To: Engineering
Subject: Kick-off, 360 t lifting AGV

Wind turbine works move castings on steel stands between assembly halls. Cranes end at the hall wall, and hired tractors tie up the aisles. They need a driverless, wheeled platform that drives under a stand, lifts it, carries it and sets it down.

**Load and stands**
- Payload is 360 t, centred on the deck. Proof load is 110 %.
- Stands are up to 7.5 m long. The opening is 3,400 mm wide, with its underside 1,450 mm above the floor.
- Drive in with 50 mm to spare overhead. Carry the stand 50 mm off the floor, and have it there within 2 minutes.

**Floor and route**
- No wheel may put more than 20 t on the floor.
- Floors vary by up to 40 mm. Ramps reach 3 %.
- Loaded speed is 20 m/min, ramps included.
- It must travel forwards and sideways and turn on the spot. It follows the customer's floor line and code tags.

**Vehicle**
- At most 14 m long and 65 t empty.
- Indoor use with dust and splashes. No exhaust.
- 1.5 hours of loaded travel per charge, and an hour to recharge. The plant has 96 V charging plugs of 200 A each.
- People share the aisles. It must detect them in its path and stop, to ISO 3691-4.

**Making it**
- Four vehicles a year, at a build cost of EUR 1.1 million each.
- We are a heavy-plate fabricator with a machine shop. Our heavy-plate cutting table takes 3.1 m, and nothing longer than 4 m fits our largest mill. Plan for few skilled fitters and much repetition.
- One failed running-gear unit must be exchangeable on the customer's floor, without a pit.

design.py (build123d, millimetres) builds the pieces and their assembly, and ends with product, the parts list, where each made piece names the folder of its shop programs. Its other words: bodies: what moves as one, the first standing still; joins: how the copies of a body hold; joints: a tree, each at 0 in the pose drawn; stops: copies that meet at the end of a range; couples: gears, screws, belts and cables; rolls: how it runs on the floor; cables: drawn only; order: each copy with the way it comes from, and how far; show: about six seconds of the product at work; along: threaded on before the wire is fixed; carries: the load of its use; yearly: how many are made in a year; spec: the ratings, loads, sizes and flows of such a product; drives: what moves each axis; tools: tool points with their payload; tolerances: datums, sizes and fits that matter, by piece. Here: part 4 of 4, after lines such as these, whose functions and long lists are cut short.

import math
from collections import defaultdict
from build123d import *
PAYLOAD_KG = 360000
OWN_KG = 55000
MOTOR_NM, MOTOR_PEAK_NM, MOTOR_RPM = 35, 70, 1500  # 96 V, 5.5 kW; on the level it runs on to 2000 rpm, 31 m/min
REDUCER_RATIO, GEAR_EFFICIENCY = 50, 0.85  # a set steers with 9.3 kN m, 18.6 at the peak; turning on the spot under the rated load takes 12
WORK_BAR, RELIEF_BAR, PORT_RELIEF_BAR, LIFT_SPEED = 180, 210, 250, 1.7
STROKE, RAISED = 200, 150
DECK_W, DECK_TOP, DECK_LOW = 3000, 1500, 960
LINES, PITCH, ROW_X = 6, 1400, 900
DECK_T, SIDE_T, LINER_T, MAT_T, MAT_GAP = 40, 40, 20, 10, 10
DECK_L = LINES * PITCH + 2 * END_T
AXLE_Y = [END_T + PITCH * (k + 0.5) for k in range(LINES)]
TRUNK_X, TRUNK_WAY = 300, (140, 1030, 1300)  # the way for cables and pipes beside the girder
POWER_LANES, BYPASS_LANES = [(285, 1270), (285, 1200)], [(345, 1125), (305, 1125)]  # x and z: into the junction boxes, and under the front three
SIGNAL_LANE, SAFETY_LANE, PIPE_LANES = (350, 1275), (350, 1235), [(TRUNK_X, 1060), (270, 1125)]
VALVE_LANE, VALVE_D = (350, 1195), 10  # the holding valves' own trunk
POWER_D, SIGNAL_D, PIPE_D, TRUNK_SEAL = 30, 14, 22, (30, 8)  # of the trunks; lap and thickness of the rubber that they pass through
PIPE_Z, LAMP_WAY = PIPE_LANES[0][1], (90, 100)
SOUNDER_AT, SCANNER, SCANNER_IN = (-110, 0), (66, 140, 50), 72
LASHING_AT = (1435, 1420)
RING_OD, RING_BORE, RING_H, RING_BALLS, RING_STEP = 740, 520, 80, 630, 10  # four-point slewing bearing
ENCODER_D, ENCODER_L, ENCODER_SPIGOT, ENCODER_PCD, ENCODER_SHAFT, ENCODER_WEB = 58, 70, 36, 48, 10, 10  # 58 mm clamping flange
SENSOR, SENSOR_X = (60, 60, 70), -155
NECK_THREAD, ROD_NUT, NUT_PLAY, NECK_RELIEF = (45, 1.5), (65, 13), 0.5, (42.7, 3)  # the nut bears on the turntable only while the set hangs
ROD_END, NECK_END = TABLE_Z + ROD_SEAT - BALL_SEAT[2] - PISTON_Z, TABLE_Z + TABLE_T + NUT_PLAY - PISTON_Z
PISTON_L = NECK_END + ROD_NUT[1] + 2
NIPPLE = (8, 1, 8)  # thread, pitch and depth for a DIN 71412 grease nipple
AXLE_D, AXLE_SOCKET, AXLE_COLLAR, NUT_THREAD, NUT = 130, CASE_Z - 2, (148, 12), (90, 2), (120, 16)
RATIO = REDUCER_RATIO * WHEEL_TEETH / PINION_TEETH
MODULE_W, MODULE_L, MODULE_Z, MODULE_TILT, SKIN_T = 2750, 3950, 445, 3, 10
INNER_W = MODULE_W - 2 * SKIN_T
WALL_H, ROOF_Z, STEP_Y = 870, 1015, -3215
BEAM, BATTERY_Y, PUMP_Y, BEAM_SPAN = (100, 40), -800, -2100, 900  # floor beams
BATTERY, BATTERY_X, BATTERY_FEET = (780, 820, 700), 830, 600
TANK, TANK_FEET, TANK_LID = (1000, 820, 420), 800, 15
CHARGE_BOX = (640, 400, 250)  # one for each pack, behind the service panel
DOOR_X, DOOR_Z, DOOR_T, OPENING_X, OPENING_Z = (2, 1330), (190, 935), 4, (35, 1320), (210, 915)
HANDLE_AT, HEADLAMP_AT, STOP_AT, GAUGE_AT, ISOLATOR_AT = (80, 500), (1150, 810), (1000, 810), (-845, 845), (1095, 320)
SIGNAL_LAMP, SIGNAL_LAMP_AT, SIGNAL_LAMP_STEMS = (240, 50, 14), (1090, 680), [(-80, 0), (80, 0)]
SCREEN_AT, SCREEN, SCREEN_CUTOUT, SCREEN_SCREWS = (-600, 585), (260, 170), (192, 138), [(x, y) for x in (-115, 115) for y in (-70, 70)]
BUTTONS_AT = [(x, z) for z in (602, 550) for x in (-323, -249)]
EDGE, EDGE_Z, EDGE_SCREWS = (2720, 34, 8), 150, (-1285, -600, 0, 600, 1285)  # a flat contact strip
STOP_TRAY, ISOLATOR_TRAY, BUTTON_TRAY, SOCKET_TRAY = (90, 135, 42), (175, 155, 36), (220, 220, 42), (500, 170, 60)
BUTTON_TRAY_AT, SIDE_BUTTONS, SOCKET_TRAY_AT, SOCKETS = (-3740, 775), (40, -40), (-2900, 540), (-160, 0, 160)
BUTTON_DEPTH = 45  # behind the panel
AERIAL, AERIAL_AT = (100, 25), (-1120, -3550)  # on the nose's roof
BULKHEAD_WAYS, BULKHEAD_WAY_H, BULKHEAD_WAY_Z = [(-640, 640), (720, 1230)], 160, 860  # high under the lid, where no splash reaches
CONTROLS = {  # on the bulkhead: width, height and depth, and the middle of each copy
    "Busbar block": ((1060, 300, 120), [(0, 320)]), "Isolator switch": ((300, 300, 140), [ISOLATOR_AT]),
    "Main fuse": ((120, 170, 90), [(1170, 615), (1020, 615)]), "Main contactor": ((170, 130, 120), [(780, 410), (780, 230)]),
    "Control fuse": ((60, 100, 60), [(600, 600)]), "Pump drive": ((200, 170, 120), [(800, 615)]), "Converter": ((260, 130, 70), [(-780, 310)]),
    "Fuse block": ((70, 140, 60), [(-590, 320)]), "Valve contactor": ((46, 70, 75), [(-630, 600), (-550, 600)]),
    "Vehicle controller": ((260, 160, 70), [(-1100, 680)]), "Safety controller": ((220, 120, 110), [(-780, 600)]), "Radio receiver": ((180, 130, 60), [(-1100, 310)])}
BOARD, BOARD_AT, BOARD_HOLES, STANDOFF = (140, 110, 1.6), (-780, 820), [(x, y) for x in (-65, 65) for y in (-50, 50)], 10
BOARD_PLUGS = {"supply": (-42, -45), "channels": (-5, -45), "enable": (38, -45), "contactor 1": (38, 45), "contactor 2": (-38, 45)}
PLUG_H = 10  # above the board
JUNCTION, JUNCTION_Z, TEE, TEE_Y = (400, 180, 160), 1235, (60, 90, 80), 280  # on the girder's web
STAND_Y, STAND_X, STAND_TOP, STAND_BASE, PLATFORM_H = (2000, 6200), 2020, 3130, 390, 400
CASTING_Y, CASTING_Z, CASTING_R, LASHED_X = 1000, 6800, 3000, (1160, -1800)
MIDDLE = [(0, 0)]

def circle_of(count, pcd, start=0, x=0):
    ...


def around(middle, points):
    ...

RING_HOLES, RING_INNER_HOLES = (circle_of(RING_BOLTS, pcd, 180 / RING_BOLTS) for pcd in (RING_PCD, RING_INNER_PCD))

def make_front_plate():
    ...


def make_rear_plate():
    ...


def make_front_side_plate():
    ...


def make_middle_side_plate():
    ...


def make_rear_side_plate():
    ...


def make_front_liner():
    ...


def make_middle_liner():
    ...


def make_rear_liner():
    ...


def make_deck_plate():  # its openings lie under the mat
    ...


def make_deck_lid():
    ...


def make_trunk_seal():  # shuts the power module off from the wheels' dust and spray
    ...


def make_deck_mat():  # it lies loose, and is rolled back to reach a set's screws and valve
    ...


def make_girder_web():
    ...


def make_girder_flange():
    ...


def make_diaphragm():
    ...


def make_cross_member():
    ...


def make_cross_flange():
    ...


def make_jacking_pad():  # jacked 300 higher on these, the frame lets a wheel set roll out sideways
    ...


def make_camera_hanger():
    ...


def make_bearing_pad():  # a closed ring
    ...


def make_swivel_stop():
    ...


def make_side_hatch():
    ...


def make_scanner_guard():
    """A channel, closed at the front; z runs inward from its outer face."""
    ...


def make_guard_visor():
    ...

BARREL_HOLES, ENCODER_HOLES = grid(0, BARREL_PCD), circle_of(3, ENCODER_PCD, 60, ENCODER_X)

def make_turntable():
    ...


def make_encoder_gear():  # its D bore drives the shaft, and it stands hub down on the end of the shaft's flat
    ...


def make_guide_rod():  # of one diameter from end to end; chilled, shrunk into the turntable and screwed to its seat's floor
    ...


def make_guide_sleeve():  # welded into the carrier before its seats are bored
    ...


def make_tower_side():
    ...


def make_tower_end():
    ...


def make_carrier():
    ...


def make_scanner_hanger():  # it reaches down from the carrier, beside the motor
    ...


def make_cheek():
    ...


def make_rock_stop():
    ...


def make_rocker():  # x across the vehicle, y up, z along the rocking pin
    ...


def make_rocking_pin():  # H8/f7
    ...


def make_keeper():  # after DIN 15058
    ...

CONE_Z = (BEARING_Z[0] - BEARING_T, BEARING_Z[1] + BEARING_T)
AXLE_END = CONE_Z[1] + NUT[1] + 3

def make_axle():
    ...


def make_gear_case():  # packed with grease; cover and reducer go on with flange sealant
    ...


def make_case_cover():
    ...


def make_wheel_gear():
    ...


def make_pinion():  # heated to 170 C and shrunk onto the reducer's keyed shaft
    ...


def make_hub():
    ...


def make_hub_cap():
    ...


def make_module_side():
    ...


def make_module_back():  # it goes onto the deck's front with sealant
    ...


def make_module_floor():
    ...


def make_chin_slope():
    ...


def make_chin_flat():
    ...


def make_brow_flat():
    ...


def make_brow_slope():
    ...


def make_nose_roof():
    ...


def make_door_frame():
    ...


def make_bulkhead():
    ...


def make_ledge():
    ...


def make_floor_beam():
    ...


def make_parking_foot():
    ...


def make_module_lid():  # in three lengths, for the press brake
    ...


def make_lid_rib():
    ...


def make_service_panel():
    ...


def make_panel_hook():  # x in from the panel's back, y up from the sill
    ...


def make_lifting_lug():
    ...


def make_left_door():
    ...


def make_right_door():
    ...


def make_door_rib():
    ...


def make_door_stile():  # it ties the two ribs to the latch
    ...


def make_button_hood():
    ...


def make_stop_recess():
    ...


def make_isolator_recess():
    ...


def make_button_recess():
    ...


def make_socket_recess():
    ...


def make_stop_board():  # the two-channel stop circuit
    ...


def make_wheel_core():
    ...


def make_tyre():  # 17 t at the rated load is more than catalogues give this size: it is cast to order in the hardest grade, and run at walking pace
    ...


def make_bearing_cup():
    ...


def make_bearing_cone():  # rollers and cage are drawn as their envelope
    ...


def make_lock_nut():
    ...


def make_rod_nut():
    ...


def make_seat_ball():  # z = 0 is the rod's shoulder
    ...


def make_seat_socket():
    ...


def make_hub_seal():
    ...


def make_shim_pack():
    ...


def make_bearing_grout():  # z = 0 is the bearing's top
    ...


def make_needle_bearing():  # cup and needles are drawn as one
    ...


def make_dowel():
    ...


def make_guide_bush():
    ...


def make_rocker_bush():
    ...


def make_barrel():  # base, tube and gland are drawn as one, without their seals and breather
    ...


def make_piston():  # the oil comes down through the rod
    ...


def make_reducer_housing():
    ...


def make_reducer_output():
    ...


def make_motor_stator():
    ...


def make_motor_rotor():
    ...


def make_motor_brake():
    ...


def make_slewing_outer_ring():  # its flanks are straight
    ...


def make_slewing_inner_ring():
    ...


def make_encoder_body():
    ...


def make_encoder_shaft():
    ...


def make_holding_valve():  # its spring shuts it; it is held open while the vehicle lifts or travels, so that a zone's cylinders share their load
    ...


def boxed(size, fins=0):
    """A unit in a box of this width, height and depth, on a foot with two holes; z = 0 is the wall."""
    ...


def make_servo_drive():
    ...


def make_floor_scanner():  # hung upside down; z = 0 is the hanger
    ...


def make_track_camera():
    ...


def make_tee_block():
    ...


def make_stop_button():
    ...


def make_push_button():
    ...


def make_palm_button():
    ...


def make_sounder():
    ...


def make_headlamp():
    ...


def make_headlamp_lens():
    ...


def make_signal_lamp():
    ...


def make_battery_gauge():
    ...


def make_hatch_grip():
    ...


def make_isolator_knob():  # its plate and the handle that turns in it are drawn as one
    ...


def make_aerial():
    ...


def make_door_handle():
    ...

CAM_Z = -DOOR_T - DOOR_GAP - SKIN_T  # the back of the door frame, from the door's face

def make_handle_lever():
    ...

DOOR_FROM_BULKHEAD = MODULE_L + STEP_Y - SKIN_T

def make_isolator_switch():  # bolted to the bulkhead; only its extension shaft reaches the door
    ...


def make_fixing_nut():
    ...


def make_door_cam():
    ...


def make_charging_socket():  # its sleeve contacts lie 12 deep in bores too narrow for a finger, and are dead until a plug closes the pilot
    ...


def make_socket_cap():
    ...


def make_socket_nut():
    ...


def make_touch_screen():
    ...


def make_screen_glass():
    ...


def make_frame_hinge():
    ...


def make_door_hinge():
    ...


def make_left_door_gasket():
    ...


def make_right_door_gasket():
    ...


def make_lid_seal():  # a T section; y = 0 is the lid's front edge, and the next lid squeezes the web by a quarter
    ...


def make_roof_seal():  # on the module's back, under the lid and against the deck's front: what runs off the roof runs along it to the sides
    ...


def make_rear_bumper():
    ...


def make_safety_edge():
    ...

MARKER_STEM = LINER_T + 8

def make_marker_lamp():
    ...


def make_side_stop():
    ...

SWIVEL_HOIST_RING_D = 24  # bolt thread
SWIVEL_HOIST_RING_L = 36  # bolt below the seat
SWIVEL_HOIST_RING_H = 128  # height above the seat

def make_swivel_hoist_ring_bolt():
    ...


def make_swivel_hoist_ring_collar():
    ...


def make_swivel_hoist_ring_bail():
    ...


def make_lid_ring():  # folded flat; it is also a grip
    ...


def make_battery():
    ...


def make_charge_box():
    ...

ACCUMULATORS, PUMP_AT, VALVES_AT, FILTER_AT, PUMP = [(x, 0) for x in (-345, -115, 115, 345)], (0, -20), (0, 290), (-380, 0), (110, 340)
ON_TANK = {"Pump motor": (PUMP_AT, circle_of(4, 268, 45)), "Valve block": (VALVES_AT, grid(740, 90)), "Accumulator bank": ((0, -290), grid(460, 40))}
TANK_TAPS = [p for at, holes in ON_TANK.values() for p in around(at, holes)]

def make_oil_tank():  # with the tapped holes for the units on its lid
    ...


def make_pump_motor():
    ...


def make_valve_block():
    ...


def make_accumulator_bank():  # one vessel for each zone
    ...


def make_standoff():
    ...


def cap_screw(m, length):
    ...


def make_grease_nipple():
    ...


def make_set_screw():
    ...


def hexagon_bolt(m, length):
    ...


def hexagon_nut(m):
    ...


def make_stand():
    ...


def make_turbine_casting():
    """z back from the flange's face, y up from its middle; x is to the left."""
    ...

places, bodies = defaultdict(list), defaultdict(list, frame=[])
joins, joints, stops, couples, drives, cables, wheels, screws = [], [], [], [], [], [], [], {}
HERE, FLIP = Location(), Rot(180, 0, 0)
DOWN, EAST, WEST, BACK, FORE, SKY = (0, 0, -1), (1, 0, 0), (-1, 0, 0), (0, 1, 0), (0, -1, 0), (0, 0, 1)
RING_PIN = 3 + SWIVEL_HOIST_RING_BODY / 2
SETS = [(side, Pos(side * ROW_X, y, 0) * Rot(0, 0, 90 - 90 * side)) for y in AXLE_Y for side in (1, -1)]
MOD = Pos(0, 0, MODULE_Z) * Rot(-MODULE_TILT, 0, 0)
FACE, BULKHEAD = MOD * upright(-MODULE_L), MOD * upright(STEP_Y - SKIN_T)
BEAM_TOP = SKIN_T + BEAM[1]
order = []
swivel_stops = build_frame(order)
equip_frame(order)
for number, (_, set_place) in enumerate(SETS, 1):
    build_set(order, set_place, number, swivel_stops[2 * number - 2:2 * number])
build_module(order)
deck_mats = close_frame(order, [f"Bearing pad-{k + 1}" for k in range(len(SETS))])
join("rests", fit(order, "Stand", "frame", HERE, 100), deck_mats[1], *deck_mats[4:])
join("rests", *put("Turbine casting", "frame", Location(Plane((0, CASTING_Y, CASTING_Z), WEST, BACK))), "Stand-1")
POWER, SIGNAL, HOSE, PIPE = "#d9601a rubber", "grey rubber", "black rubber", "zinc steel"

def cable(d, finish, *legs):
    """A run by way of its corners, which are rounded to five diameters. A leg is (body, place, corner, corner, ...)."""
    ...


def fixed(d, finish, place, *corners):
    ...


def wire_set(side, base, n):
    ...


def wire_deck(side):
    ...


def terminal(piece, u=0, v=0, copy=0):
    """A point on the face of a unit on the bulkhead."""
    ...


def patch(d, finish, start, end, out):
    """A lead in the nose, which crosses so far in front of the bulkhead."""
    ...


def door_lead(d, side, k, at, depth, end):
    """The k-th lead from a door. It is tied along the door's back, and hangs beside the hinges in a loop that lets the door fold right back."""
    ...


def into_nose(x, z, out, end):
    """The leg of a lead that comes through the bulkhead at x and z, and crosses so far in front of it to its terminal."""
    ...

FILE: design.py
def pipe_power_pack():
    lid, face = MOD * Pos(0, PUMP_Y, BEAM_TOP + TANK[2]), VALVES_AT[1] - 65
    fixed(16, HOSE, lid, (-137, PUMP_AT[1], 20), (-137, PUMP_AT[1], 110), (-137, face, 110))  # pump to valves
    fixed(22, HOSE, lid, (-330, face, 100), (FILTER_AT[0] + 15, FILTER_AT[1] + 52, 100))  # return
    for (x, _), lane in zip(ACCUMULATORS, (-265, -210, 210, 265)):  # one to each zone
        fixed(12, HOSE, lid, (x, ON_TANK["Accumulator bank"][0][1] + 30, 30), (x, -200, 30), (lane, -110, 35), (lane, face, 35))


def wire_power():
    level, pair, out = BULKHEAD_WAY_Z, (-25, 25), 45
    edge = lambda piece, u, v, copy=0: [middle + way * size / 2 for middle, way, size in zip(CONTROLS[piece][1][copy], (u, v), CONTROLS[piece][0])]
    down_to = lambda x, z: ("frame", BULKHEAD, (x, level, out), (x, z, out))
    plug_y, plug_z, bus_top = BATTERY_Y - 120, BEAM_TOP + BATTERY[2] + 40, edge("Busbar block", 0, 1)[1]
    for j, side in enumerate((1, -1)):
        for k, (x, z) in enumerate(POWER_LANES):
            lane = side * (170 + 60 * k)
            cable(POWER_D, POWER, ("frame", HERE, (side * x, AXLE_Y[0] - JUNCTION[0] / 2, z), (side * x, -150, z)), ("frame", MOD, (lane, -800, level)), down_to(lane, bus_top))
            (low_x, low_z), lane, y = BYPASS_LANES[k], side * (350 - 60 * k), AXLE_Y[LINES // 2] - JUNCTION[0] / 2
            cable(POWER_D, POWER, ("frame", HERE, (side * x, y, z), (side * x, y - 150, z), (side * low_x, y - 900, low_z), (side * low_x, -150, low_z)),
                  ("frame", MOD, (lane, -1000, level)), down_to(lane, bus_top))
        fuse_x, fuse_top = edge("Main fuse", 0, 1, j)
        for u in pair:  # two cables to each pole
            x, lane = side * (520 + u), side * (460 + u)
            cable(POWER_D, POWER, ("frame", MOD, (x, plug_y, plug_z), (x, plug_y - 200, plug_z), (lane, plug_y - 800, level)), down_to(lane, bus_top))
            x, lane = side * 640 + u, fuse_x + u
            across = [(x, plug_y - 560 + u, plug_z - 120), (lane, plug_y - 560 + u, plug_z - 120)] * j  # the left pack's pass under the trunks
            cable(POWER_D, POWER, ("frame", MOD, (x, plug_y, plug_z), (x, plug_y - 320, plug_z), *across, (lane, plug_y - 1200, level)), down_to(lane, fuse_top))
            fixed(POWER_D, POWER, BULKHEAD, (lane, edge("Main fuse", 0, -1)[1], out), (lane, edge("Isolator switch", 0, 1)[1], out))
            z = edge("Main contactor", 0, 0, j)[1] + u
            for a, b in (("Isolator switch", "Main contactor"), ("Main contactor", "Busbar block")):
                fixed(POWER_D, POWER, BULKHEAD, (edge(a, -1, 0)[0], z, out), (edge(b, 1, 0)[0], z, out))
            for pole in (-80, 80):
                x, z = side * BATTERY_X + pole + u, BEAM_TOP + CHARGE_BOX[2] / 2
                fixed(POWER_D, POWER, MOD, (x, PUMP_Y + CHARGE_BOX[1] / 2, z), (x, BATTERY_Y - BATTERY[1] / 2, z))
        for k, y in enumerate(SOCKETS):
            x, z, box_y = side * (BATTERY_X + 120 * k), SOCKET_TRAY_AT[1], PUMP_Y - CHARGE_BOX[1] / 2 + 60
            fixed(36, POWER, MOD, (side * (INNER_W / 2 - SOCKET_TRAY[2] - 70), SOCKET_TRAY_AT[0] + y, z), (x, SOCKET_TRAY_AT[0] + y, z), (x, box_y, z), (x, box_y, BEAM_TOP + CHARGE_BOX[2]))
    patch(POWER_D, POWER, terminal("Busbar block", 380, 110), terminal("Pump drive", 0, -30), 300)
    (drive_x, drive_top), pump = edge("Pump drive", 0, 1), (165, PUMP_Y + PUMP_AT[1], BEAM_TOP + TANK[2] + 210)
    cable(32, POWER, ("frame", MOD, pump, (drive_x, *pump[1:]), (drive_x, -2700, level)), down_to(drive_x, drive_top))
    patch(10, POWER, terminal("Main contactor", 60, 40), terminal("Control fuse", 0, -30), 175)  # from the contactor's live side
    patch(10, POWER, terminal("Control fuse", 0, 30), terminal("Converter", 90, 30), 215)
    patch(10, POWER, terminal("Busbar block", -480, -40), terminal("Converter", 90, -30), 175)  # minus

def wire_module():
    level, tank_top = BULKHEAD_WAY_Z, BEAM_TOP + TANK[2]
    control, safety = (lambda u, v: terminal("Vehicle controller", u, v)), (lambda u, v: terminal("Safety controller", u, v))
    board = lambda plug: (*around(BOARD_AT, [BOARD_PLUGS[plug]])[0], STANDOFF + BOARD[2] + PLUG_H)
    plug_y, plug_z = BATTERY_Y - 120, BEAM_TOP + BATTERY[2] + 55
    for j, side in enumerate((1, -1)):
        for (x, z), lane, high, out, end in ((SIGNAL_LANE, 320, level + 60, 245 - 45 * j, control(40 * j - 40, 55)), (SAFETY_LANE, 380, level + 36, 290 - 40 * j, safety(55 + 30 * j, 40))):
            cable(SIGNAL_D, SIGNAL, ("frame", HERE, (side * x, AXLE_Y[0] - JUNCTION[0] / 2, z), (side * x, -150, z)), ("frame", MOD, (side * lane, -600, high)), into_nose(side * lane, high, out, end))
        cable(6, SIGNAL, ("frame", MOD, (side * 730, plug_y, plug_z), (side * 730, plug_y - 60, plug_z), (side * 600, plug_y - 300, level + 72)),
              into_nose(side * 600, level + 72, 120 - 25 * j, control(70 + 25 * j, 55)))
        x, y, z = side * 560, PUMP_Y - CHARGE_BOX[1] / 2 + 60, level - 30
        cable(6, SIGNAL, ("frame", MOD, (x, y, BEAM_TOP + CHARGE_BOX[2]), (x, y, z)), into_nose(x, z, 335 - 15 * j, safety(70 + 30 * j, 15)))
        valves = PUMP_Y + VALVES_AT[1] + 65
        for k, (x, z) in enumerate(PIPE_LANES):
            tee_y = AXLE_Y[k * LINES // 2] + TEE_Y - TEE[0] / 2
            drop = [(side * x, tee_y - 500, z), (side * TRUNK_X, tee_y - 200, PIPE_Z)] * k
            cable(PIPE_D, PIPE, ("frame", MOD, (side * x, valves, tank_top + 40 + 55 * k), (side * x, valves + 300, tank_top + 40 + 55 * k)),
                  ("frame", HERE, (side * x, -500, z), *drop, (side * TRUNK_X, tee_y, PIPE_Z)))
        for k, z in enumerate(SIDE_BUTTONS):
            start = (side * (INNER_W / 2 - BUTTON_TRAY[2] - BUTTON_DEPTH), BUTTON_TRAY_AT[1] + z, STEP_Y - SKIN_T - BUTTON_TRAY_AT[0])
            end = safety(-60 - 30 * j, 40 - 25 * k)
            out = 410 + 15 * k - 40 * j
            fixed(6, SIGNAL, BULKHEAD, start, (start[0] - side * 60, *start[1:]), (start[0] - side * 60, start[1], out), (*end[:2], out), end)
        door_lead(6, side, 0, (side * HEADLAMP_AT[0], HEADLAMP_AT[1]), 14, control(-100, -20 - 25 * j))
        door_lead(6, side, 1, (side * STOP_AT[0], STOP_AT[1]), DOOR_T + STOP_TRAY[2] + BUTTON_DEPTH, safety(15 - 45 * j, -40))
        door_lead(5, side, 2, (side * (SIGNAL_LAMP_AT[0] + SIGNAL_LAMP_STEMS[0][0]), SIGNAL_LAMP_AT[1]), 14, control(-115, 30 - 25 * j))
        patch(6, SIGNAL, board(f"contactor {j + 1}"), terminal("Main contactor", -40, -30, j), 385 + 15 * j)
    patch(16, SIGNAL, terminal("Converter", 30, 0), terminal("Fuse block", 0, -30), 140)
    patch(16, SIGNAL, terminal("Fuse block", -15, 10), control(100, -55), 260)
    patch(6, SIGNAL, terminal("Fuse block", -15, 55), safety(-60, -40), 150)
    patch(6, SIGNAL, terminal("Radio receiver"), control(0, -55), 120)
    patch(6, SIGNAL, terminal("Radio receiver", 60), safety(-90, -40), 200)
    aerial, radio = (AERIAL_AT[0], ROOF_Z - 2 * SKIN_T, STEP_Y - SKIN_T - AERIAL_AT[1]), terminal("Radio receiver", 60, -35)
    fixed(5, SIGNAL, BULKHEAD, aerial, (aerial[0], radio[1], aerial[2]), (*radio[:2], aerial[2]), radio)
    patch(6, SIGNAL, control(100, 0), safety(-90, -12), 150)
    for plug, u in (("supply", -35), ("channels", -5), ("enable", 25)):
        patch(6, SIGNAL, safety(u, 40), board(plug), 160)
    patch(6, SIGNAL, control(30, 20), terminal("Pump drive", -50, 50), 440)
    patch(6, SIGNAL, safety(85, -15), terminal("Pump drive", -75, 25), 355)
    cable(10, SIGNAL, ("frame", BULKHEAD, control(-80, 55), (*control(-80, 55)[:2], 355), (-100, level + 15, 355)), ("frame", MOD, (-100, PUMP_Y + VALVES_AT[1], level + 15), (-50, PUMP_Y + VALVES_AT[1], tank_top + 210)))
    patch(5, SIGNAL, (TRUNK_X, EDGE_Z, DOOR_FROM_BULKHEAD), safety(60, -40), 300)
    door_lead(5, -1, 3, GAUGE_AT, 14, control(-60, 20))
    door_lead(8, -1, 4, SCREEN_AT, 40, control(-60, -65))
    for k, at in enumerate(BUTTONS_AT):
        door_lead(5, -1, 5 + k, at, BUTTON_DEPTH, control(-50 + 20 * k, -10 - 12 * k))


def wire_valves():
    """The only supply of every valve's coil, through both valve contactors."""
    contactor = lambda copy, u, v: terminal("Valve contactor", u, v, copy)
    patch(VALVE_D, SIGNAL, terminal("Fuse block", 15, 55), contactor(0, 0, -22), 125)
    patch(VALVE_D, SIGNAL, contactor(0, 0, 22), contactor(1, 0, -22), 125)
    (x, z), high = VALVE_LANE, BULKHEAD_WAY_Z + 48
    for j, side in enumerate((1, -1)):
        patch(6, SIGNAL, terminal("Safety controller", 98, -30 - 18 * j), contactor(j, 14 * (2 * j - 1), 0), 160 + 20 * j)
        lane = side * 420
        cable(VALVE_D, SIGNAL, ("frame", HERE, (side * x, AXLE_Y[0] - JUNCTION[0] / 2, z), (side * x, -100, z)), ("frame", MOD, (lane, -400, high - 60), (lane, -800, high)),
              into_nose(lane, high, 170 - 25 * j, contactor(1, 14 * j, 22)))
    valves, over_pump, low = PUMP_Y + VALVES_AT[1], BULKHEAD_WAY_Z + 30, BULKHEAD_WAY_Z - 50
    cable(VALVE_D, SIGNAL, ("frame", MOD, (50, valves, BEAM_TOP + TANK[2] + 210), (50, valves, over_pump), (50, -2700, over_pump), (50, -3000, low)),
          into_nose(50, low, 225, contactor(1, -14, 22)))


for number, (set_side, set_place) in enumerate(SETS, 1):
    wire_set(set_side, set_place, number)
for deck_side, stand_x in zip((1, -1), LASHED_X):
    wire_deck(deck_side)
    bail_end = (deck_side * LASHING_AT[0], -RING_PIN, LASHING_AT[1] + SWIVEL_HOIST_RING_H - RING_PIN + 10)
    fixed(24, "#b0322c plastic", HERE, bail_end, (stand_x, STAND_Y[0] - 100, DECK_TOP + STAND_BASE))  # lashing
wire_power()
wire_module()
wire_valves()
pipe_power_pack()


def copies(piece, shape):
    return [place * shape for place in places[piece]]


if __name__ == "__main__":
    assembly = Compound(children=[
        *copies("Deck plate", make_deck_plate()),  # Deck plate
        *copies("Bearing pad", make_bearing_pad()),  # Bearing pad
        *copies("Swivel stop", make_swivel_stop()),  # Swivel stop
        *copies("Girder web", make_girder_web()),  # Girder web
        *copies("Diaphragm", make_diaphragm()),  # Diaphragm
        *copies("Cross member", make_cross_member()),  # Cross member
        *copies("Cross flange", make_cross_flange()),  # Cross flange
        *copies("Jacking pad", make_jacking_pad()),  # Jacking pad
        *copies("Girder flange", make_girder_flange()),  # Girder flange
        *copies("Camera hanger", make_camera_hanger()),  # Camera hanger
        *copies("Front liner", make_front_liner()),  # Front liner
        *copies("Front side plate", make_front_side_plate()),  # Front side plate
        *copies("Middle liner", make_middle_liner()),  # Middle liner
        *copies("Middle side plate", make_middle_side_plate()),  # Middle side plate
        *copies("Rear liner", make_rear_liner()),  # Rear liner
        *copies("Rear side plate", make_rear_side_plate()),  # Rear side plate
        *copies("Front plate", make_front_plate()),  # Front plate
        *copies("Rear plate", make_rear_plate()),  # Rear plate
        *copies("Scanner guard", make_scanner_guard()),  # Scanner guard
        *copies("Guard visor", make_guard_visor()),  # Guard visor
        *copies("Junction box", boxed(JUNCTION)),  # Junction box
        *copies("Tee block", make_tee_block()),  # Tee block
        *copies("Marker lamp", make_marker_lamp()),  # Marker lamp
        *copies("Fixing nut", make_fixing_nut()),  # Fixing nut
        *copies("Side stop", make_side_stop()),  # Side stop
        *copies("Scanner", boxed(SCANNER)),  # Scanner
        *copies("Nut M8", hexagon_nut(8)),  # Nut M8
        *copies("Sounder", make_sounder()),  # Sounder
        *copies("Hoist ring bolt", make_swivel_hoist_ring_bolt()),  # Hoist ring bolt
        *copies("Hoist ring collar", make_swivel_hoist_ring_collar()),  # Hoist ring collar
        *copies("Hoist ring", make_swivel_hoist_ring_bail()),  # Hoist ring
        *copies("Safety edge", make_safety_edge()),  # Safety edge
        *copies("Rear bumper", make_rear_bumper()),  # Rear bumper
        *copies("Scanner hanger", make_scanner_hanger()),  # Scanner hanger
        *copies("Floor scanner", make_floor_scanner()),  # Floor scanner
        *copies("Track camera", make_track_camera()),  # Track camera
        *copies("Carrier", make_carrier()),  # Carrier
        *copies("Cheek", make_cheek()),  # Cheek
        *copies("Rock stop", make_rock_stop()),  # Rock stop
        *copies("Guide sleeve", make_guide_sleeve()),  # Guide sleeve
        *copies("Tower end", make_tower_end()),  # Tower end
        *copies("Tower side", make_tower_side()),  # Tower side
        *copies("Guide bush", make_guide_bush()),  # Guide bush
        *copies("Grease nipple", make_grease_nipple()),  # Grease nipple
        *copies("Barrel", make_barrel()),  # Barrel
        *copies("Piston", make_piston()),  # Piston
        *copies("Seat ball", make_seat_ball()),  # Seat ball
        *copies("Seat socket", make_seat_socket()),  # Seat socket
        *copies("Rod nut", make_rod_nut()),  # Rod nut
        *copies("Rocker", make_rocker()),  # Rocker
        *copies("Rocker bush", make_rocker_bush()),  # Rocker bush
        *copies("Axle", make_axle()),  # Axle
        *copies("Gear case", make_gear_case()),  # Gear case
        *copies("Bolt M20x55", hexagon_bolt(20, 55)),  # Bolt M20x55
        *copies("Hub", make_hub()),  # Hub
        *copies("Bearing cup", make_bearing_cup()),  # Bearing cup
        *copies("Bearing cone", make_bearing_cone()),  # Bearing cone
        *copies("Case cover", make_case_cover()),  # Case cover
        *copies("Hub seal", make_hub_seal()),  # Hub seal
        *copies("Needle bearing", make_needle_bearing()),  # Needle bearing
        *copies("Wheel gear", make_wheel_gear()),  # Wheel gear
        *copies("Lock nut", make_lock_nut()),  # Lock nut
        *copies("Dowel", make_dowel()),  # Dowel
        *copies("Bolt M10x40", hexagon_bolt(10, 40)),  # Bolt M10x40
        *copies("Hub cap", make_hub_cap()),  # Hub cap
        *copies("Wheel core", make_wheel_core()),  # Wheel core
        *copies("Tyre", make_tyre()),  # Tyre
        *copies("Reducer housing", make_reducer_housing()),  # Reducer housing
        *copies("Reducer output", make_reducer_output()),  # Reducer output
        *copies("Motor stator", make_motor_stator()),  # Motor stator
        *copies("Motor rotor", make_motor_rotor()),  # Motor rotor
        *copies("Motor brake", make_motor_brake()),  # Motor brake
        *copies("Pinion", make_pinion()),  # Pinion
        *copies("Shim pack", make_shim_pack()),  # Shim pack
        *copies("Rocking pin", make_rocking_pin()),  # Rocking pin
        *copies("Keeper", make_keeper()),  # Keeper
        *copies("Turntable", make_turntable()),  # Turntable
        *copies("Guide rod", make_guide_rod()),  # Guide rod
        *copies("Slewing inner ring", make_slewing_inner_ring()),  # Slewing inner ring
        *copies("Slewing outer ring", make_slewing_outer_ring()),  # Slewing outer ring
        *copies("Encoder body", make_encoder_body()),  # Encoder body
        *copies("Encoder shaft", make_encoder_shaft()),  # Encoder shaft
        *copies("Encoder gear", make_encoder_gear()),  # Encoder gear
        *copies("Set screw", make_set_screw()),  # Set screw
        *copies("Servo drive", make_servo_drive()),  # Servo drive
        *copies("Stroke sensor", boxed(SENSOR)),  # Stroke sensor
        *copies("Holding valve", make_holding_valve()),  # Holding valve
        *copies("Bearing grout", make_bearing_grout()),  # Bearing grout
        *copies("Module side", make_module_side()),  # Module side
        *copies("Module floor", make_module_floor()),  # Module floor
        *copies("Chin slope", make_chin_slope()),  # Chin slope
        *copies("Chin flat", make_chin_flat()),  # Chin flat
        *copies("Door frame", make_door_frame()),  # Door frame
        *copies("Brow flat", make_brow_flat()),  # Brow flat
        *copies("Brow slope", make_brow_slope()),  # Brow slope
        *copies("Nose roof", make_nose_roof()),  # Nose roof
        *copies("Bulkhead", make_bulkhead()),  # Bulkhead
        *copies("Module back", make_module_back()),  # Module back
        *copies("Floor beam", make_floor_beam()),  # Floor beam
        *copies("Isolator recess", make_isolator_recess()),  # Isolator recess
        *copies("Parking foot", make_parking_foot()),  # Parking foot
        *copies("Button recess", make_button_recess()),  # Button recess
        *copies("Socket recess", make_socket_recess()),  # Socket recess
        *copies("Ledge", make_ledge()),  # Ledge
        *copies("Lifting lug", make_lifting_lug()),  # Lifting lug
        *copies("Bolt M20x80", hexagon_bolt(20, 80)),  # Bolt M20x80
        *copies("Nut M20", hexagon_nut(20)),  # Nut M20
        *copies("Palm stop", make_palm_button()),  # Palm stop
        *copies("Reset button", make_palm_button()),  # Reset button
        *copies("Charging socket", make_charging_socket()),  # Charging socket
        *copies("Socket nut", make_socket_nut()),  # Socket nut
        *copies("Socket cap", make_socket_cap()),  # Socket cap
        *copies("Aerial", make_aerial()),  # Aerial
        *copies("Busbar block", boxed(CONTROLS["Busbar block"][0])),  # Busbar block
        *copies("Main fuse", boxed(CONTROLS["Main fuse"][0])),  # Main fuse
        *copies("Main contactor", boxed(CONTROLS["Main contactor"][0])),  # Main contactor
        *copies("Control fuse", boxed(CONTROLS["Control fuse"][0])),  # Control fuse
        *copies("Pump drive", boxed(CONTROLS["Pump drive"][0])),  # Pump drive
        *copies("Converter", boxed(CONTROLS["Converter"][0])),  # Converter
        *copies("Fuse block", boxed(CONTROLS["Fuse block"][0])),  # Fuse block
        *copies("Valve contactor", boxed(CONTROLS["Valve contactor"][0])),  # Valve contactor
        *copies("Vehicle controller", boxed(CONTROLS["Vehicle controller"][0])),  # Vehicle controller
        *copies("Safety controller", boxed(CONTROLS["Safety controller"][0])),  # Safety controller
        *copies("Radio receiver", boxed(CONTROLS["Radio receiver"][0])),  # Radio receiver
        *copies("Standoff", make_standoff()),  # Standoff
        *copies("Stop board", make_stop_board()),  # Stop board
        *copies("Isolator knob", make_isolator_knob()),  # Isolator knob
        *copies("Isolator switch", make_isolator_switch()),  # Isolator switch
        *copies("Left door", make_left_door()),  # Left door
        *copies("Stop recess", make_stop_recess()),  # Stop recess
        *copies("Door rib", make_door_rib()),  # Door rib
        *copies("Door stile", make_door_stile()),  # Door stile
        *copies("Button hood", make_button_hood()),  # Button hood
        *copies("Left door gasket", make_left_door_gasket()),  # Left door gasket
        *copies("Touch screen", make_touch_screen()),  # Touch screen
        *copies("Screen glass", make_screen_glass()),  # Screen glass
        *copies("Nut M6", hexagon_nut(6)),  # Nut M6
        *copies("Battery gauge", make_battery_gauge()),  # Battery gauge
        *copies("Start button", make_push_button()),  # Start button
        *copies("Halt button", make_push_button()),  # Halt button
        *copies("Mode button", make_push_button()),  # Mode button
        *copies("Stop button", make_stop_button()),  # Stop button
        *copies("Headlamp", make_headlamp()),  # Headlamp
        *copies("Headlamp lens", make_headlamp_lens()),  # Headlamp lens
        *copies("Signal lamp", make_signal_lamp()),  # Signal lamp
        *copies("Door handle", make_door_handle()),  # Door handle
        *copies("Handle lever", make_handle_lever()),  # Handle lever
        *copies("Door cam", make_door_cam()),  # Door cam
        *copies("Frame hinge", make_frame_hinge()),  # Frame hinge
        *copies("Door hinge", make_door_hinge()),  # Door hinge
        *copies("Right door", make_right_door()),  # Right door
        *copies("Right door gasket", make_right_door_gasket()),  # Right door gasket
        *copies("Bolt M24x70", hexagon_bolt(24, 70)),  # Bolt M24x70
        *copies("Battery", make_battery()),  # Battery
        *copies("Oil tank", make_oil_tank()),  # Oil tank
        *copies("Pump motor", make_pump_motor()),  # Pump motor
        *copies("Valve block", make_valve_block()),  # Valve block
        *copies("Accumulator bank", make_accumulator_bank()),  # Accumulator bank
        *copies("Charge box", make_charge_box()),  # Charge box
        *copies("Service panel", make_service_panel()),  # Service panel
        *copies("Panel hook", make_panel_hook()),  # Panel hook
        *copies("Module lid", make_module_lid()),  # Module lid
        *copies("Lid rib", make_lid_rib()),  # Lid rib
        *copies("Lid ring", make_lid_ring()),  # Lid ring
        *copies("Lid seal", make_lid_seal()),  # Lid seal
        *copies("Roof seal", make_roof_seal()),  # Roof seal
        *copies("Deck lid", make_deck_lid()),  # Deck lid
        *copies("Deck mat", make_deck_mat()),  # Deck mat
        *copies("Trunk seal", make_trunk_seal()),  # Trunk seal
        *copies("Side hatch", make_side_hatch()),  # Side hatch
        *copies("Hatch grip", make_hatch_grip()),  # Hatch grip
        *copies("Stand", make_stand()),  # Stand
        *copies("Turbine casting", make_turbine_casting()),  # Turbine casting
        *copies("Screw M3x6", cap_screw(3, 6)),  # Screw M3x6
        *copies("Screw M4x16", cap_screw(4, 16)),  # Screw M4x16
        *copies("Screw M6x12", cap_screw(6, 12)),  # Screw M6x12
        *copies("Screw M6x20", cap_screw(6, 20)),  # Screw M6x20
        *copies("Screw M6x25", cap_screw(6, 25)),  # Screw M6x25
        *copies("Screw M8x16", cap_screw(8, 16)),  # Screw M8x16
        *copies("Screw M8x20", cap_screw(8, 20)),  # Screw M8x20
        *copies("Screw M8x30", cap_screw(8, 30)),  # Screw M8x30
        *copies("Screw M12x30", cap_screw(12, 30)),  # Screw M12x30
        *copies("Screw M12x35", cap_screw(12, 35)),  # Screw M12x35
        *copies("Screw M12x40", cap_screw(12, 40)),  # Screw M12x40
        *copies("Screw M12x90", cap_screw(12, 90)),  # Screw M12x90
        *copies("Screw M16x40", cap_screw(16, 40)),  # Screw M16x40
        *copies("Screw M20x60", cap_screw(20, 60)),  # Screw M20x60
        *copies("Screw M20x130", cap_screw(20, 130)),  # Screw M20x130
    ])

YELLOW, RED, BLACK, GREY, DARK = "#e08a12 paint", "#6e1f22 paint", "#1b1c1e paint", "#8d908c paint", "#3a3a38 paint"
S355, S235, CRMO, GEAR_STEEL = "structural steel S355", "mild steel S235", "alloy steel 42CrMo4", "case-hardening steel 16MnCr5"


def made(material, finish, *names, **more):
    return {name: {"folder": name.lower().replace(" ", "_"), "material": material, "finish": finish, **more} for name in names}


def bought(what, finish, grams, material="steel", *threads, **more):
    return {"bought": what, "finish": finish, "material": material, "grams": grams, **({"threads": [t for each in threads for t in each]} if threads else {}), **more}


def thread(male, d, pitch, z0, z1, at=MIDDLE):
    return [{"male": male, "d": d, "pitch": pitch, "from": [x, y, z0], "to": [x, y, z1]} for x, y in at]


STEM = thread(True, 22, 1.5, 0, -14)
GEARMOTOR = "servo gearmotor 96 V 5.5 kW 1500 rpm with 30 N m brake 24 V, absolute encoder and right-angle planetary reducer 50:1, 1800 N m, shaft hardened and ground"
SLEWING, BEARING = "four-point slewing bearing 520 x 740 x 80, sealed, 126 teeth module 6, twelve M20 in each ring", "taper roller bearing 32020 X, 100 x 150 x 32"
ENCODER = "multi-turn absolute encoder 58 mm, clamping flange, shaft 10 x 20 with flat, CANopen Safety, 24 V"
CYLINDER = "single-acting hydraulic cylinder 180 / 125 x 200, 250 bar, fed through its rod, with wiper, breather and full-load end stop"
THRUST_SEAT = "spherical plain thrust bearing GE50-AW, 50 x 130 x 42.5, ISO 12240-3, maintenance-free"
# At the rated load each wheel carries 170 kN, more than stock wheels of this size are rated for: its tread is cast to order
WHEEL = "heavy-load wheel 560 x 200, polyurethane 75 Shore D cast on a steel core, bore 300 H7, six holes on 256"
SCREEN_UNIT, LAMP, HINGE = "touch screen 7 inch 24 V 8 W", "LED headlamp 24 V 12 W", "torque hinge 60 x 70, 7 N m"
SOCKET, HANDLE = "touch-proof charging socket 150 V 200 A with pilot contacts and screw cap, M63", "swing handle with lock and cam"
ISOLATOR = "two-pole battery isolator 150 V 1250 A with extension shaft"
HOIST_RING = "swivel hoist ring M24, 4 t"
pieces = {
    **made(S355, YELLOW, "Deck plate", "Front plate", "Rear plate", "Front side plate", "Middle side plate", "Rear side plate", "Front liner", "Middle liner", "Rear liner", "Deck lid"),
    **made(S355, BLACK, "Girder web", "Girder flange", "Diaphragm", "Cross member", "Cross flange", "Bearing pad", "Swivel stop", "Turntable", "Guide sleeve", "Lifting lug"),
    **made(S355, BLACK, "Tower side", "Tower end", "Rocker", "Jacking pad", "Camera hanger"),
    **made(S355, RED, "Carrier", "Cheek", "Rock stop"),
    **made(S355, "#6c6866 paint", "Gear case", "Case cover"),
    **made(S235, YELLOW, "Scanner guard", "Guard visor", "Module side", "Module back", "Module floor", "Chin slope", "Chin flat", "Brow flat", "Brow slope", "Nose roof", "Door frame", "Bulkhead", "Ledge", "Floor beam", "Left door", "Right door"),
    **made(S235, YELLOW, "Door rib", "Door stile", "Button hood"),
    **made(S235, DARK, "Side hatch", "Module lid", "Lid rib"),
    **made(S235, BLACK, "Stop recess", "Isolator recess", "Button recess", "Socket recess", "Parking foot", "Scanner hanger"),
    **made(S235, "#7d7a76 paint", "Service panel", "Panel hook"),
    **made(S235, BLACK, "Keeper"),
    **made("steel C45", "#9a948a paint", "Hub", "Hub cap"),
    **made(CRMO, "chrome", "Guide rod"),
    **made(CRMO, "blackened steel", "Rocking pin"),
    **made(CRMO, "bright steel", "Axle", threads=thread(True, *NUT_THREAD, CONE_Z[1] - 3, AXLE_END)),
    **made(GEAR_STEEL, "ground steel", "Wheel gear", "Pinion"),
    **made("acetal (POM)", "white plastic", "Encoder gear"),
    **made("rubber NBR", "black rubber", "Deck mat", "Trunk seal"),
    **made("FR4", "green", "Stop board"),
    "Tyre": bought(WHEEL, "#5f5340 rubber", 15000, "polyurethane"),
    "Wheel core": bought(WHEEL, "#85807a paint", 180000),
    "Bearing cup": bought(BEARING, "ground steel", 650, "bearing steel 100Cr6"),
    "Bearing cone": bought(BEARING, "ground steel", 1250, "bearing steel 100Cr6"),
    "Lock nut": bought("slotted bearing lock nut M90 x 2, self-locking", "blackened steel", 560, "steel", thread(False, *NUT_THREAD, 0, NUT[1])),
    "Hub seal": bought("rotary shaft seal 220 x 250 x 15, type A, nbr", "black rubber", 230, "rubber NBR"),
    "Guide bush": bought("graphite-plugged bronze bush 90 x 100 x 90, maintenance-free", "bronze", 1000, "bronze"),
    "Rocker bush": bought("graphite-plugged bronze flanged bush 80 x 100 x 80, flange 120 x 10, 100 MPa, maintenance-free", "bronze", 1950, "bronze"),
    "Needle bearing": bought("drawn cup needle bearing with closed end BK5520, 55 x 63 x 20", "bright steel", 110),
    "Dowel": {"bought": "ISO2338 12x40"}, "Bolt M10x40": {"bought": "ISO4017 M10x40"},
    "Shim pack": bought("pin shim washers 81 x 120, 0.5 and 1 thick, 3 mm in all", "bright steel", 145),
    "Bearing grout": bought("metal-filled epoxy grout for slewing bearings", "grey plastic", 800, "epoxy resin"),
    "Reducer housing": bought(GEARMOTOR, BLACK, 22000),
    "Reducer output": bought(GEARMOTOR, "bright steel", 14000),
    "Motor stator": bought(GEARMOTOR, BLACK, 21000),
    "Motor rotor": bought(GEARMOTOR, "bright steel", 10000),
    "Motor brake": bought(GEARMOTOR, BLACK, 6000),
    "Slewing outer ring": bought(SLEWING, "blackened steel", 64000, CRMO, thread(False, 20, 2.5, RING_STEP, RING_H, RING_HOLES)),
    "Slewing inner ring": bought(SLEWING, "blackened steel", 54000, CRMO, thread(False, 20, 2.5, 0, RING_H - RING_STEP, RING_INNER_HOLES)),
    "Encoder body": bought(ENCODER, "aluminium", 300, "aluminium", thread(False, 4, 0.7, 0, -9, circle_of(3, ENCODER_PCD, 60))),
    "Encoder shaft": bought(ENCODER, "stainless steel", 60),
    "Seat ball": bought(THRUST_SEAT, "ground steel", 1850, "bearing steel 100Cr6"),
    "Seat socket": bought(THRUST_SEAT, "blackened steel", 1650),
    "Rod nut": bought("slotted bearing lock nut M45 x 1.5, self-locking", "blackened steel", 170, "steel", thread(False, *NECK_THREAD, 0, ROD_NUT[1])),
    "Barrel": bought(CYLINDER, BLACK, 46000, S355, thread(False, 12, 1.75, 0, 24, BARREL_HOLES)),
    "Piston": bought(CYLINDER, "chrome", 37000, "steel C45", thread(False, 27, 2, PISTON_L, PISTON_L - 24), thread(True, *NECK_THREAD, NECK_END + NECK_RELIEF[1], PISTON_L)),
    "Holding valve": bought("load-holding and hose-burst valve 24 V 12 W, normally closed, M27 x 2, with 250 bar port relief and swivel elbow", "zinc steel", 3500, "steel", thread(True, 27, 2, 0, -18)),
    "Servo drive": bought("servo drive 96 V, 100 A, 200 A peak, CAN, safe torque off, brake output", "aluminium", 3200, "aluminium"),
    "Pump drive": bought("motor controller 96 V, 150 A, 300 A peak, CAN, safe torque off", "aluminium", 4500, "aluminium"),
    "Stroke sensor": bought("draw-wire sensor 500 mm, 24 V", "blue plastic", 350, "aluminium"),
    "Junction box": bought("junction box 96 V 500 A with two 100 A fuses, glands, fused 24 V terminals, and CAN and separate safety and valve terminals", GREY, 9000, "aluminium"),
    "Tee block": bought("hydraulic tee block G1/2, 315 bar", "zinc steel", 1500),
    "Scanner": bought("laser obstacle scanner 24 V 4 W", "#3f6f9a plastic", 900, "aluminium"),
    "Floor scanner": bought("safety laser scanner 24 V 7 W, PL d, 5.5 m protective field", "black plastic", 1200, "aluminium"),
    "Track camera": bought("line and code tag camera 24 V 6 W with lamp, CAN", "black plastic", 300, "aluminium"),
    "Sounder": bought("warning sounder 22 mm, 24 V", "black plastic", 50, "PA6", STEM),
    "Safety edge": bought("flat contact strip 34 x 8 on an aluminium back, 2720 long", "#b5b3ae paint", 1100, "aluminium"),
    "Rear bumper": bought("contact safety bumper 100 x 200 on aluminium rail, 2960 long, switches at 25 and gives 130", "black plastic", 12000, "aluminium"),
    "Marker lamp": bought("LED side marker lamp 24 V 2 W, 22 mm stem", "#33241c plastic", 300, "PC", thread(True, 22, 1.5, 0, -MARKER_STEM)),
    "Side stop": bought("emergency stop palm button, 2 NC, M20", "#8a2a1c plastic", 250, "PA6", thread(True, 20, 2.5, 0, -LINER_T)),
    "Hatch grip": bought("flush pull 110 x 75", "#d8d8d4 plastic", 60, "PA6", STEM),
    "Stop button": bought("emergency stop button 22 mm, 40 mm head, twist release, 2 NC", "red plastic", 30, "PA6", STEM),
    "Palm stop": bought("emergency stop button 22 mm, 60 mm head, 2 NC", "red plastic", 40, "PA6", STEM),
    "Reset button": bought("mushroom push button 22 mm, 60 mm head", "white plastic", 40, "PA6", STEM),
    "Start button": bought("lit push button 22 mm, 24 V", "green plastic", 20, "PA6", STEM),
    "Halt button": bought("push button 22 mm", "red plastic", 20, "PA6", STEM),
    "Mode button": bought("latching push button 22 mm", "black plastic", 20, "PA6", STEM),
    "Fixing nut": bought("panel nut M22 x 1.5", "grey plastic", 4, "PA6", thread(False, 22, 1.5, 0, -6)),
    "Isolator knob": bought("door coupling handle for a 12 mm square shaft, lockable", "#a32a24 plastic", 250, "PA6"),
    "Isolator switch": bought(ISOLATOR, "black plastic", 12000, "PA6-GF30"),
    "Headlamp": bought(LAMP, "black plastic", 300, "aluminium", STEM),
    "Headlamp lens": bought(LAMP, "#b9b6bb plastic", 50, "PC"),
    "Signal lamp": bought("LED signal lamp 24 V 3 W, 240 x 50, two 22 mm stems", "#f0413c plastic", 160, "PC", thread(True, 22, 1.5, 0, -14, SIGNAL_LAMP_STEMS)),
    "Battery gauge": bought("battery gauge 24 V, CAN", "black plastic", 90, "ABS", STEM),
    "Touch screen": bought(SCREEN_UNIT, "#5a4c48 plastic", 900, "ABS"),
    "Screen glass": bought(SCREEN_UNIT, "#e4dff0 plastic", 120, "glass"),
    "Door handle": bought(HANDLE, "chrome", 300, "zinc", STEM),
    "Handle lever": bought(HANDLE, "chrome", 220, "zinc", thread(True, 10, 1.5, -14.1, CAM_Z - 6)),
    "Door cam": bought(HANDLE, "zinc steel", 70, "steel", thread(False, 10, 1.5, -14.1, CAM_Z - 6)),
    "Left door gasket": bought("self-adhesive soft EPDM foam strip 8 x 3, cut for the left door", "black rubber", 15, "foam"),
    "Right door gasket": bought("self-adhesive soft EPDM foam strip 8 x 3, cut for the right door", "black rubber", 15, "foam"),
    "Roof seal": bought("self-adhesive closed-cell EPDM foam strip 30 x 8, cut to length", "black rubber", 100, "foam"),
    "Lid seal": bought("EPDM T seal 20 x 10 for a 3 mm gap, cut to length", "black rubber", 220, "rubber EPDM"),
    "Frame hinge": bought(HINGE, "zinc steel", 130, "zinc"),
    "Door hinge": bought(HINGE, "zinc steel", 90, "zinc"),
    "Charging socket": bought(SOCKET, "#4a443e plastic", 800, "PA6-GF30", thread(True, 63, 1.5, 0, -70), thread(True, 100, 2, 45, 25)),
    "Socket cap": bought(SOCKET, "#4a443e plastic", 90, "PA6-GF30", thread(False, 100, 2, 30, 45)),
    "Socket nut": bought(SOCKET, "black plastic", 25, "PA6-GF30", thread(False, 63, 1.5, 0, -10)),

    "Hoist ring bolt": bought(HOIST_RING, "blackened steel", 421, "alloy steel", thread(True, SWIVEL_HOIST_RING_D, 3, 0, -SWIVEL_HOIST_RING_L)),
    "Hoist ring collar": bought(HOIST_RING, "#c0282e paint", 260, "alloy steel"),
    "Hoist ring": bought(HOIST_RING, "#c0282e paint", 786, "alloy steel"),
    "Lid ring": bought("weld-on folding lifting ring, 0.5 t", DARK, 300, S355),
    "Battery": bought("lithium iron phosphate battery 96 V 525 Ah, 1000 A, 2000 A for 10 s, with fused 600 A charge port, management, protection and thermistors, IP65", "#2c3e57 paint", 560000),
    "Charge box": bought("charge box 150 V with three 200 A fuses and three two-pole contactors, pilot 24 V", GREY, 35000),
    "Oil tank": bought("hydraulic tank 320 l with filter and breather", GREY, 210000, "steel", thread(False, 12, 1.75, TANK[2], TANK[2] - TANK_LID, TANK_TAPS)),
    "Pump motor": bought("pump motor 96 V 11 kW with gear pump, 31 l/min, 210 bar", "#2a5a8a paint", 85000),
    "Valve block": bought("four-zone proportional valve block 24 V, spring-centred shut, CAN, separate coil supply, relief 210 bar", "zinc steel", 95000),
    "Accumulator bank": bought("four diaphragm accumulators 3.5 l on a manifold, 250 bar", RED, 66000),
    "Vehicle controller": bought("vehicle controller 24 V 15 W, four CAN ports, inclinometer", "aluminium", 1600, "aluminium"),
    "Safety controller": bought("safety controller 24 V 10 W with instant and timed outputs, feedback inputs and CANopen Safety", "yellow plastic", 900, "PC"),
    "Radio receiver": bought("radio receiver 24 V with stop relays", "black plastic", 800, "ABS"),
    "Aerial": bought("low-profile dome aerial, 22 mm stem, with coaxial lead", "black plastic", 150, "ASA", thread(True, 22, 1.5, 0, -2 * SKIN_T)),
    "Converter": bought("DC converter 96 V to 24 V, 80 A", "aluminium", 3000, "aluminium"),
    "Busbar block": bought("covered busbar block 2000 A with four 500 A fuses and one of 160 A", "grey plastic", 42000, "copper"),
    "Main contactor": bought("DC contactor 150 V 1250 A with precharge and mirror contact, coil 24 V 12 W", "black plastic", 3500, "PA6-GF30"),
    "Control fuse": bought("fuse 150 V 30 A in covered holder", "white plastic", 150, "PA6-GF30"),
    "Fuse block": bought("covered fuse block 32 V with fuses of 63 A, 16 A and 6 A, and minus bar", "black plastic", 400, "PA6-GF30"),
    "Valve contactor": bought("two-pole DC contactor 24 V 20 A with mirror contact, coil 24 V 4 W with suppressor", "grey plastic", 300, "PA6-GF30"),
    "Main fuse": bought("fuse 150 V 1000 A in covered holder", "white plastic", 2000, "PA6-GF30"),
    "Grease nipple": bought("straight cone-head grease nipple, M8 x 1", "zinc steel", 4.4, "zinc steel", thread(True, *NIPPLE[:2], 0, -5.5)),
    "Standoff": bought("male-female hexagon standoff M3 x 10 + 6", "brass", 2, "brass", thread(True, 3, 0.5, 0, -6), thread(False, 3, 0.5, STANDOFF, STANDOFF - 6)),
    "Bolt M20x80": {"bought": "ISO4017 M20x80"}, "Bolt M24x70": {"bought": "ISO4017 M24x70"}, "Nut M20": {"bought": "ISO4032 M20"}, "Set screw": {"bought": "ISO4026 M4x10"},
    "Bolt M20x55": {"bought": "ISO4017 M20x55"}, "Nut M6": {"bought": "ISO7040 M6"}, "Nut M8": {"bought": "ISO7040 M8"},
    **{name: {"bought": f"ISO4762 M{m}x{length}"} for name, (m, length) in screws.items()},
    "Stand": bought("the customer's transport stand", "#16283a paint", 30000000, prop=True),
    "Turbine casting": bought("the customer's wind turbine casting", "#a3a6a1 paint", 150000000, "ductile iron", prop=True),
}
NUMBERS = range(1, len(SETS) + 1)


def every(axis, value):
    return {f"{axis} {n}": value for n in NUMBERS}


product = {
    "name": "Heavy-duty lifting AGV, 360 t",
    "yearly": 4,
    "pieces": pieces,
    "bodies": bodies,
    "joins": joins,
    "joints": joints,
    "stops": stops,
    "couples": couples,
    "drives": drives,
    "rolls": {"along": FORE, "wheels": wheels},
    "carries": [{"on": [f"Deck plate-{k + 1}" for k in range(LINES)], "newtons": round(PAYLOAD_KG * 9.81)}],
    "tools": [{"on": "Deck plate-3", "at": [0, DECK_L / 2, DECK_TOP], "payload_kg": PAYLOAD_KG}],
    # Rails:
    #   96 V: 600 A loaded on the level, 1728 A with every wheel motor at its rating, and 3456 A for the 10 s of their peak. Each 525 Ah pack gives half,
    #     by two 240 mm2 cables (d 30, 520 A each) to a pole, through a 1000 A fuse, a pole of the isolator and a contactor of its own to the busbar block.
    #     Each zone of three sets (432 A) has a 500 A fuse there and a pair of 240 mm2 trunks; the rear zones' pass under the front junction boxes.
    #   Charging: each socket (2 x 70 mm2 and pilot, d 36) has a 200 A fuse and a two-pole contactor in its pack's charge box. Only its own pilot
    #     closes that contactor, and any pilot keeps the drives off through the safety controller (d 6). A box gives its pack 600 A by two 240 mm2 cables to a pole.
    #   24 V: the converter (80 A, 57 A in use) hangs between isolator and contactor behind a 30 A fuse, so that the controls can close the contactors.
    #     It feeds only the fuse block beside it (2 x 16 mm2, d 16). From there: 6 A for the safety controller, stop board and scanners (4 A, 1 mm2, d 6);
    #     16 A for the valves (9 A, 2.5 mm2, d 10); 63 A (44 A, d 16) for the vehicle controller's fused terminals, which feed the signal trunks (d 14).
    #     Every thinner lead has a 2 A fuse where it leaves those terminals or a junction box.
    #   Oil: 31 l/min at up to 210 bar from the pump to the valve block, one pipe (d 22) to the three tees of each zone, and a hose (d 16) to each
    #     holding valve. The rated load takes 135 to 150 bar, and 200 in the leading row if the brakes alone stop it while it travels sideways.
    #     Each zone has its accumulator (d 12); lowering returns through the filter (d 22).
    # Drivers and inputs:
    #   wheel motor (72 A, 144 A peak), its brake and encoder: a servo drive of its own (200 A peak) under the turntable, by a hybrid cable (4 x 16 mm2, d 26);
    #     each drive takes 96 V from a 100 A fuse in the junction box, with 24 V, CAN and both torque enables, by a second one (2 x 25 mm2, d 28)
    #   steering encoder (d 6) and stroke sensor (d 5): inputs of the set's two servo drives
    #   holding valves (d 5, from the junction boxes, on trunks of their own) and the valve block's coils (d 10): both poles pass two valve contactors
    #     in series, each on an instant output of the safety controller, which reads their mirror contacts (d 6)
    #   pump motor (125 A, 4 x 35 mm2, d 32): the pump drive, behind the 160 A fuse (2 x 50 mm2, d 30); valve block (d 10), battery management (d 6)
    #     and, through the end junction boxes, the track cameras (d 7): vehicle controller, CAN; aerial: radio receiver (d 5)
    #   stop and reset buttons, radio stop, front safety edge: safety controller, two channels (d 5, d 6). The four corner stops, all scanners and the
    #     rear bumper reach it by the safety trunks (d 14), which also take the stop board's two torque enables from its terminals to the drives.
    #     At a stop the valve contactors drop at once, and springs shut every valve, whatever the controller or CAN asks. The drives brake at 0.35 m/s2;
    #     1.5 s later the stop board cuts both enables and both main contactors, and the brakes fall in. It resets only if all four relays and all four
    #     contactors report that they have dropped.
    #     The scanners stop it from travel speed. Only the rear fields are ever muted, to back in under a stand at 0.05 m/s under the radio's enabling switch:
    #     a stop then takes 11 mm, of the 105 that the rear bumper has left once it switches. The flat front strip only backs the scanners up.
    #     Nothing scans the long sides: sideways travel is at 0.1 m/s, and only while the operator holds the radio's enabling switch
    #   screen, gauge, buttons, headlamps, signal lamps: vehicle controller (d 5 to 8); marker lamps and sounders: the front junction boxes. There is no fan.
    "cables": cables,
    "tolerances": {"together": [["Gear case", "Case cover"]]},
    "order": order,
    "show": [{"move": every("lift", -RAISED), "seconds": 1}, {"move": every("lift", 0), "seconds": 1}, {"move": {"roll": 2000}, "seconds": 2},
             {"move": every("swivel", 90), "seconds": 1}, {"move": every("swivel", 0), "seconds": 1}],
    "spec": {"grams": OWN_KG * 1000, "volts": 96,
             "loads": [{"in": "Barrel-1", "bar": PORT_RELIEF_BAR}, {"joint": "wheel 1 outer", "newton_metres": MOTOR_PEAK_NM * RATIO * GEAR_EFFICIENCY}]},
}
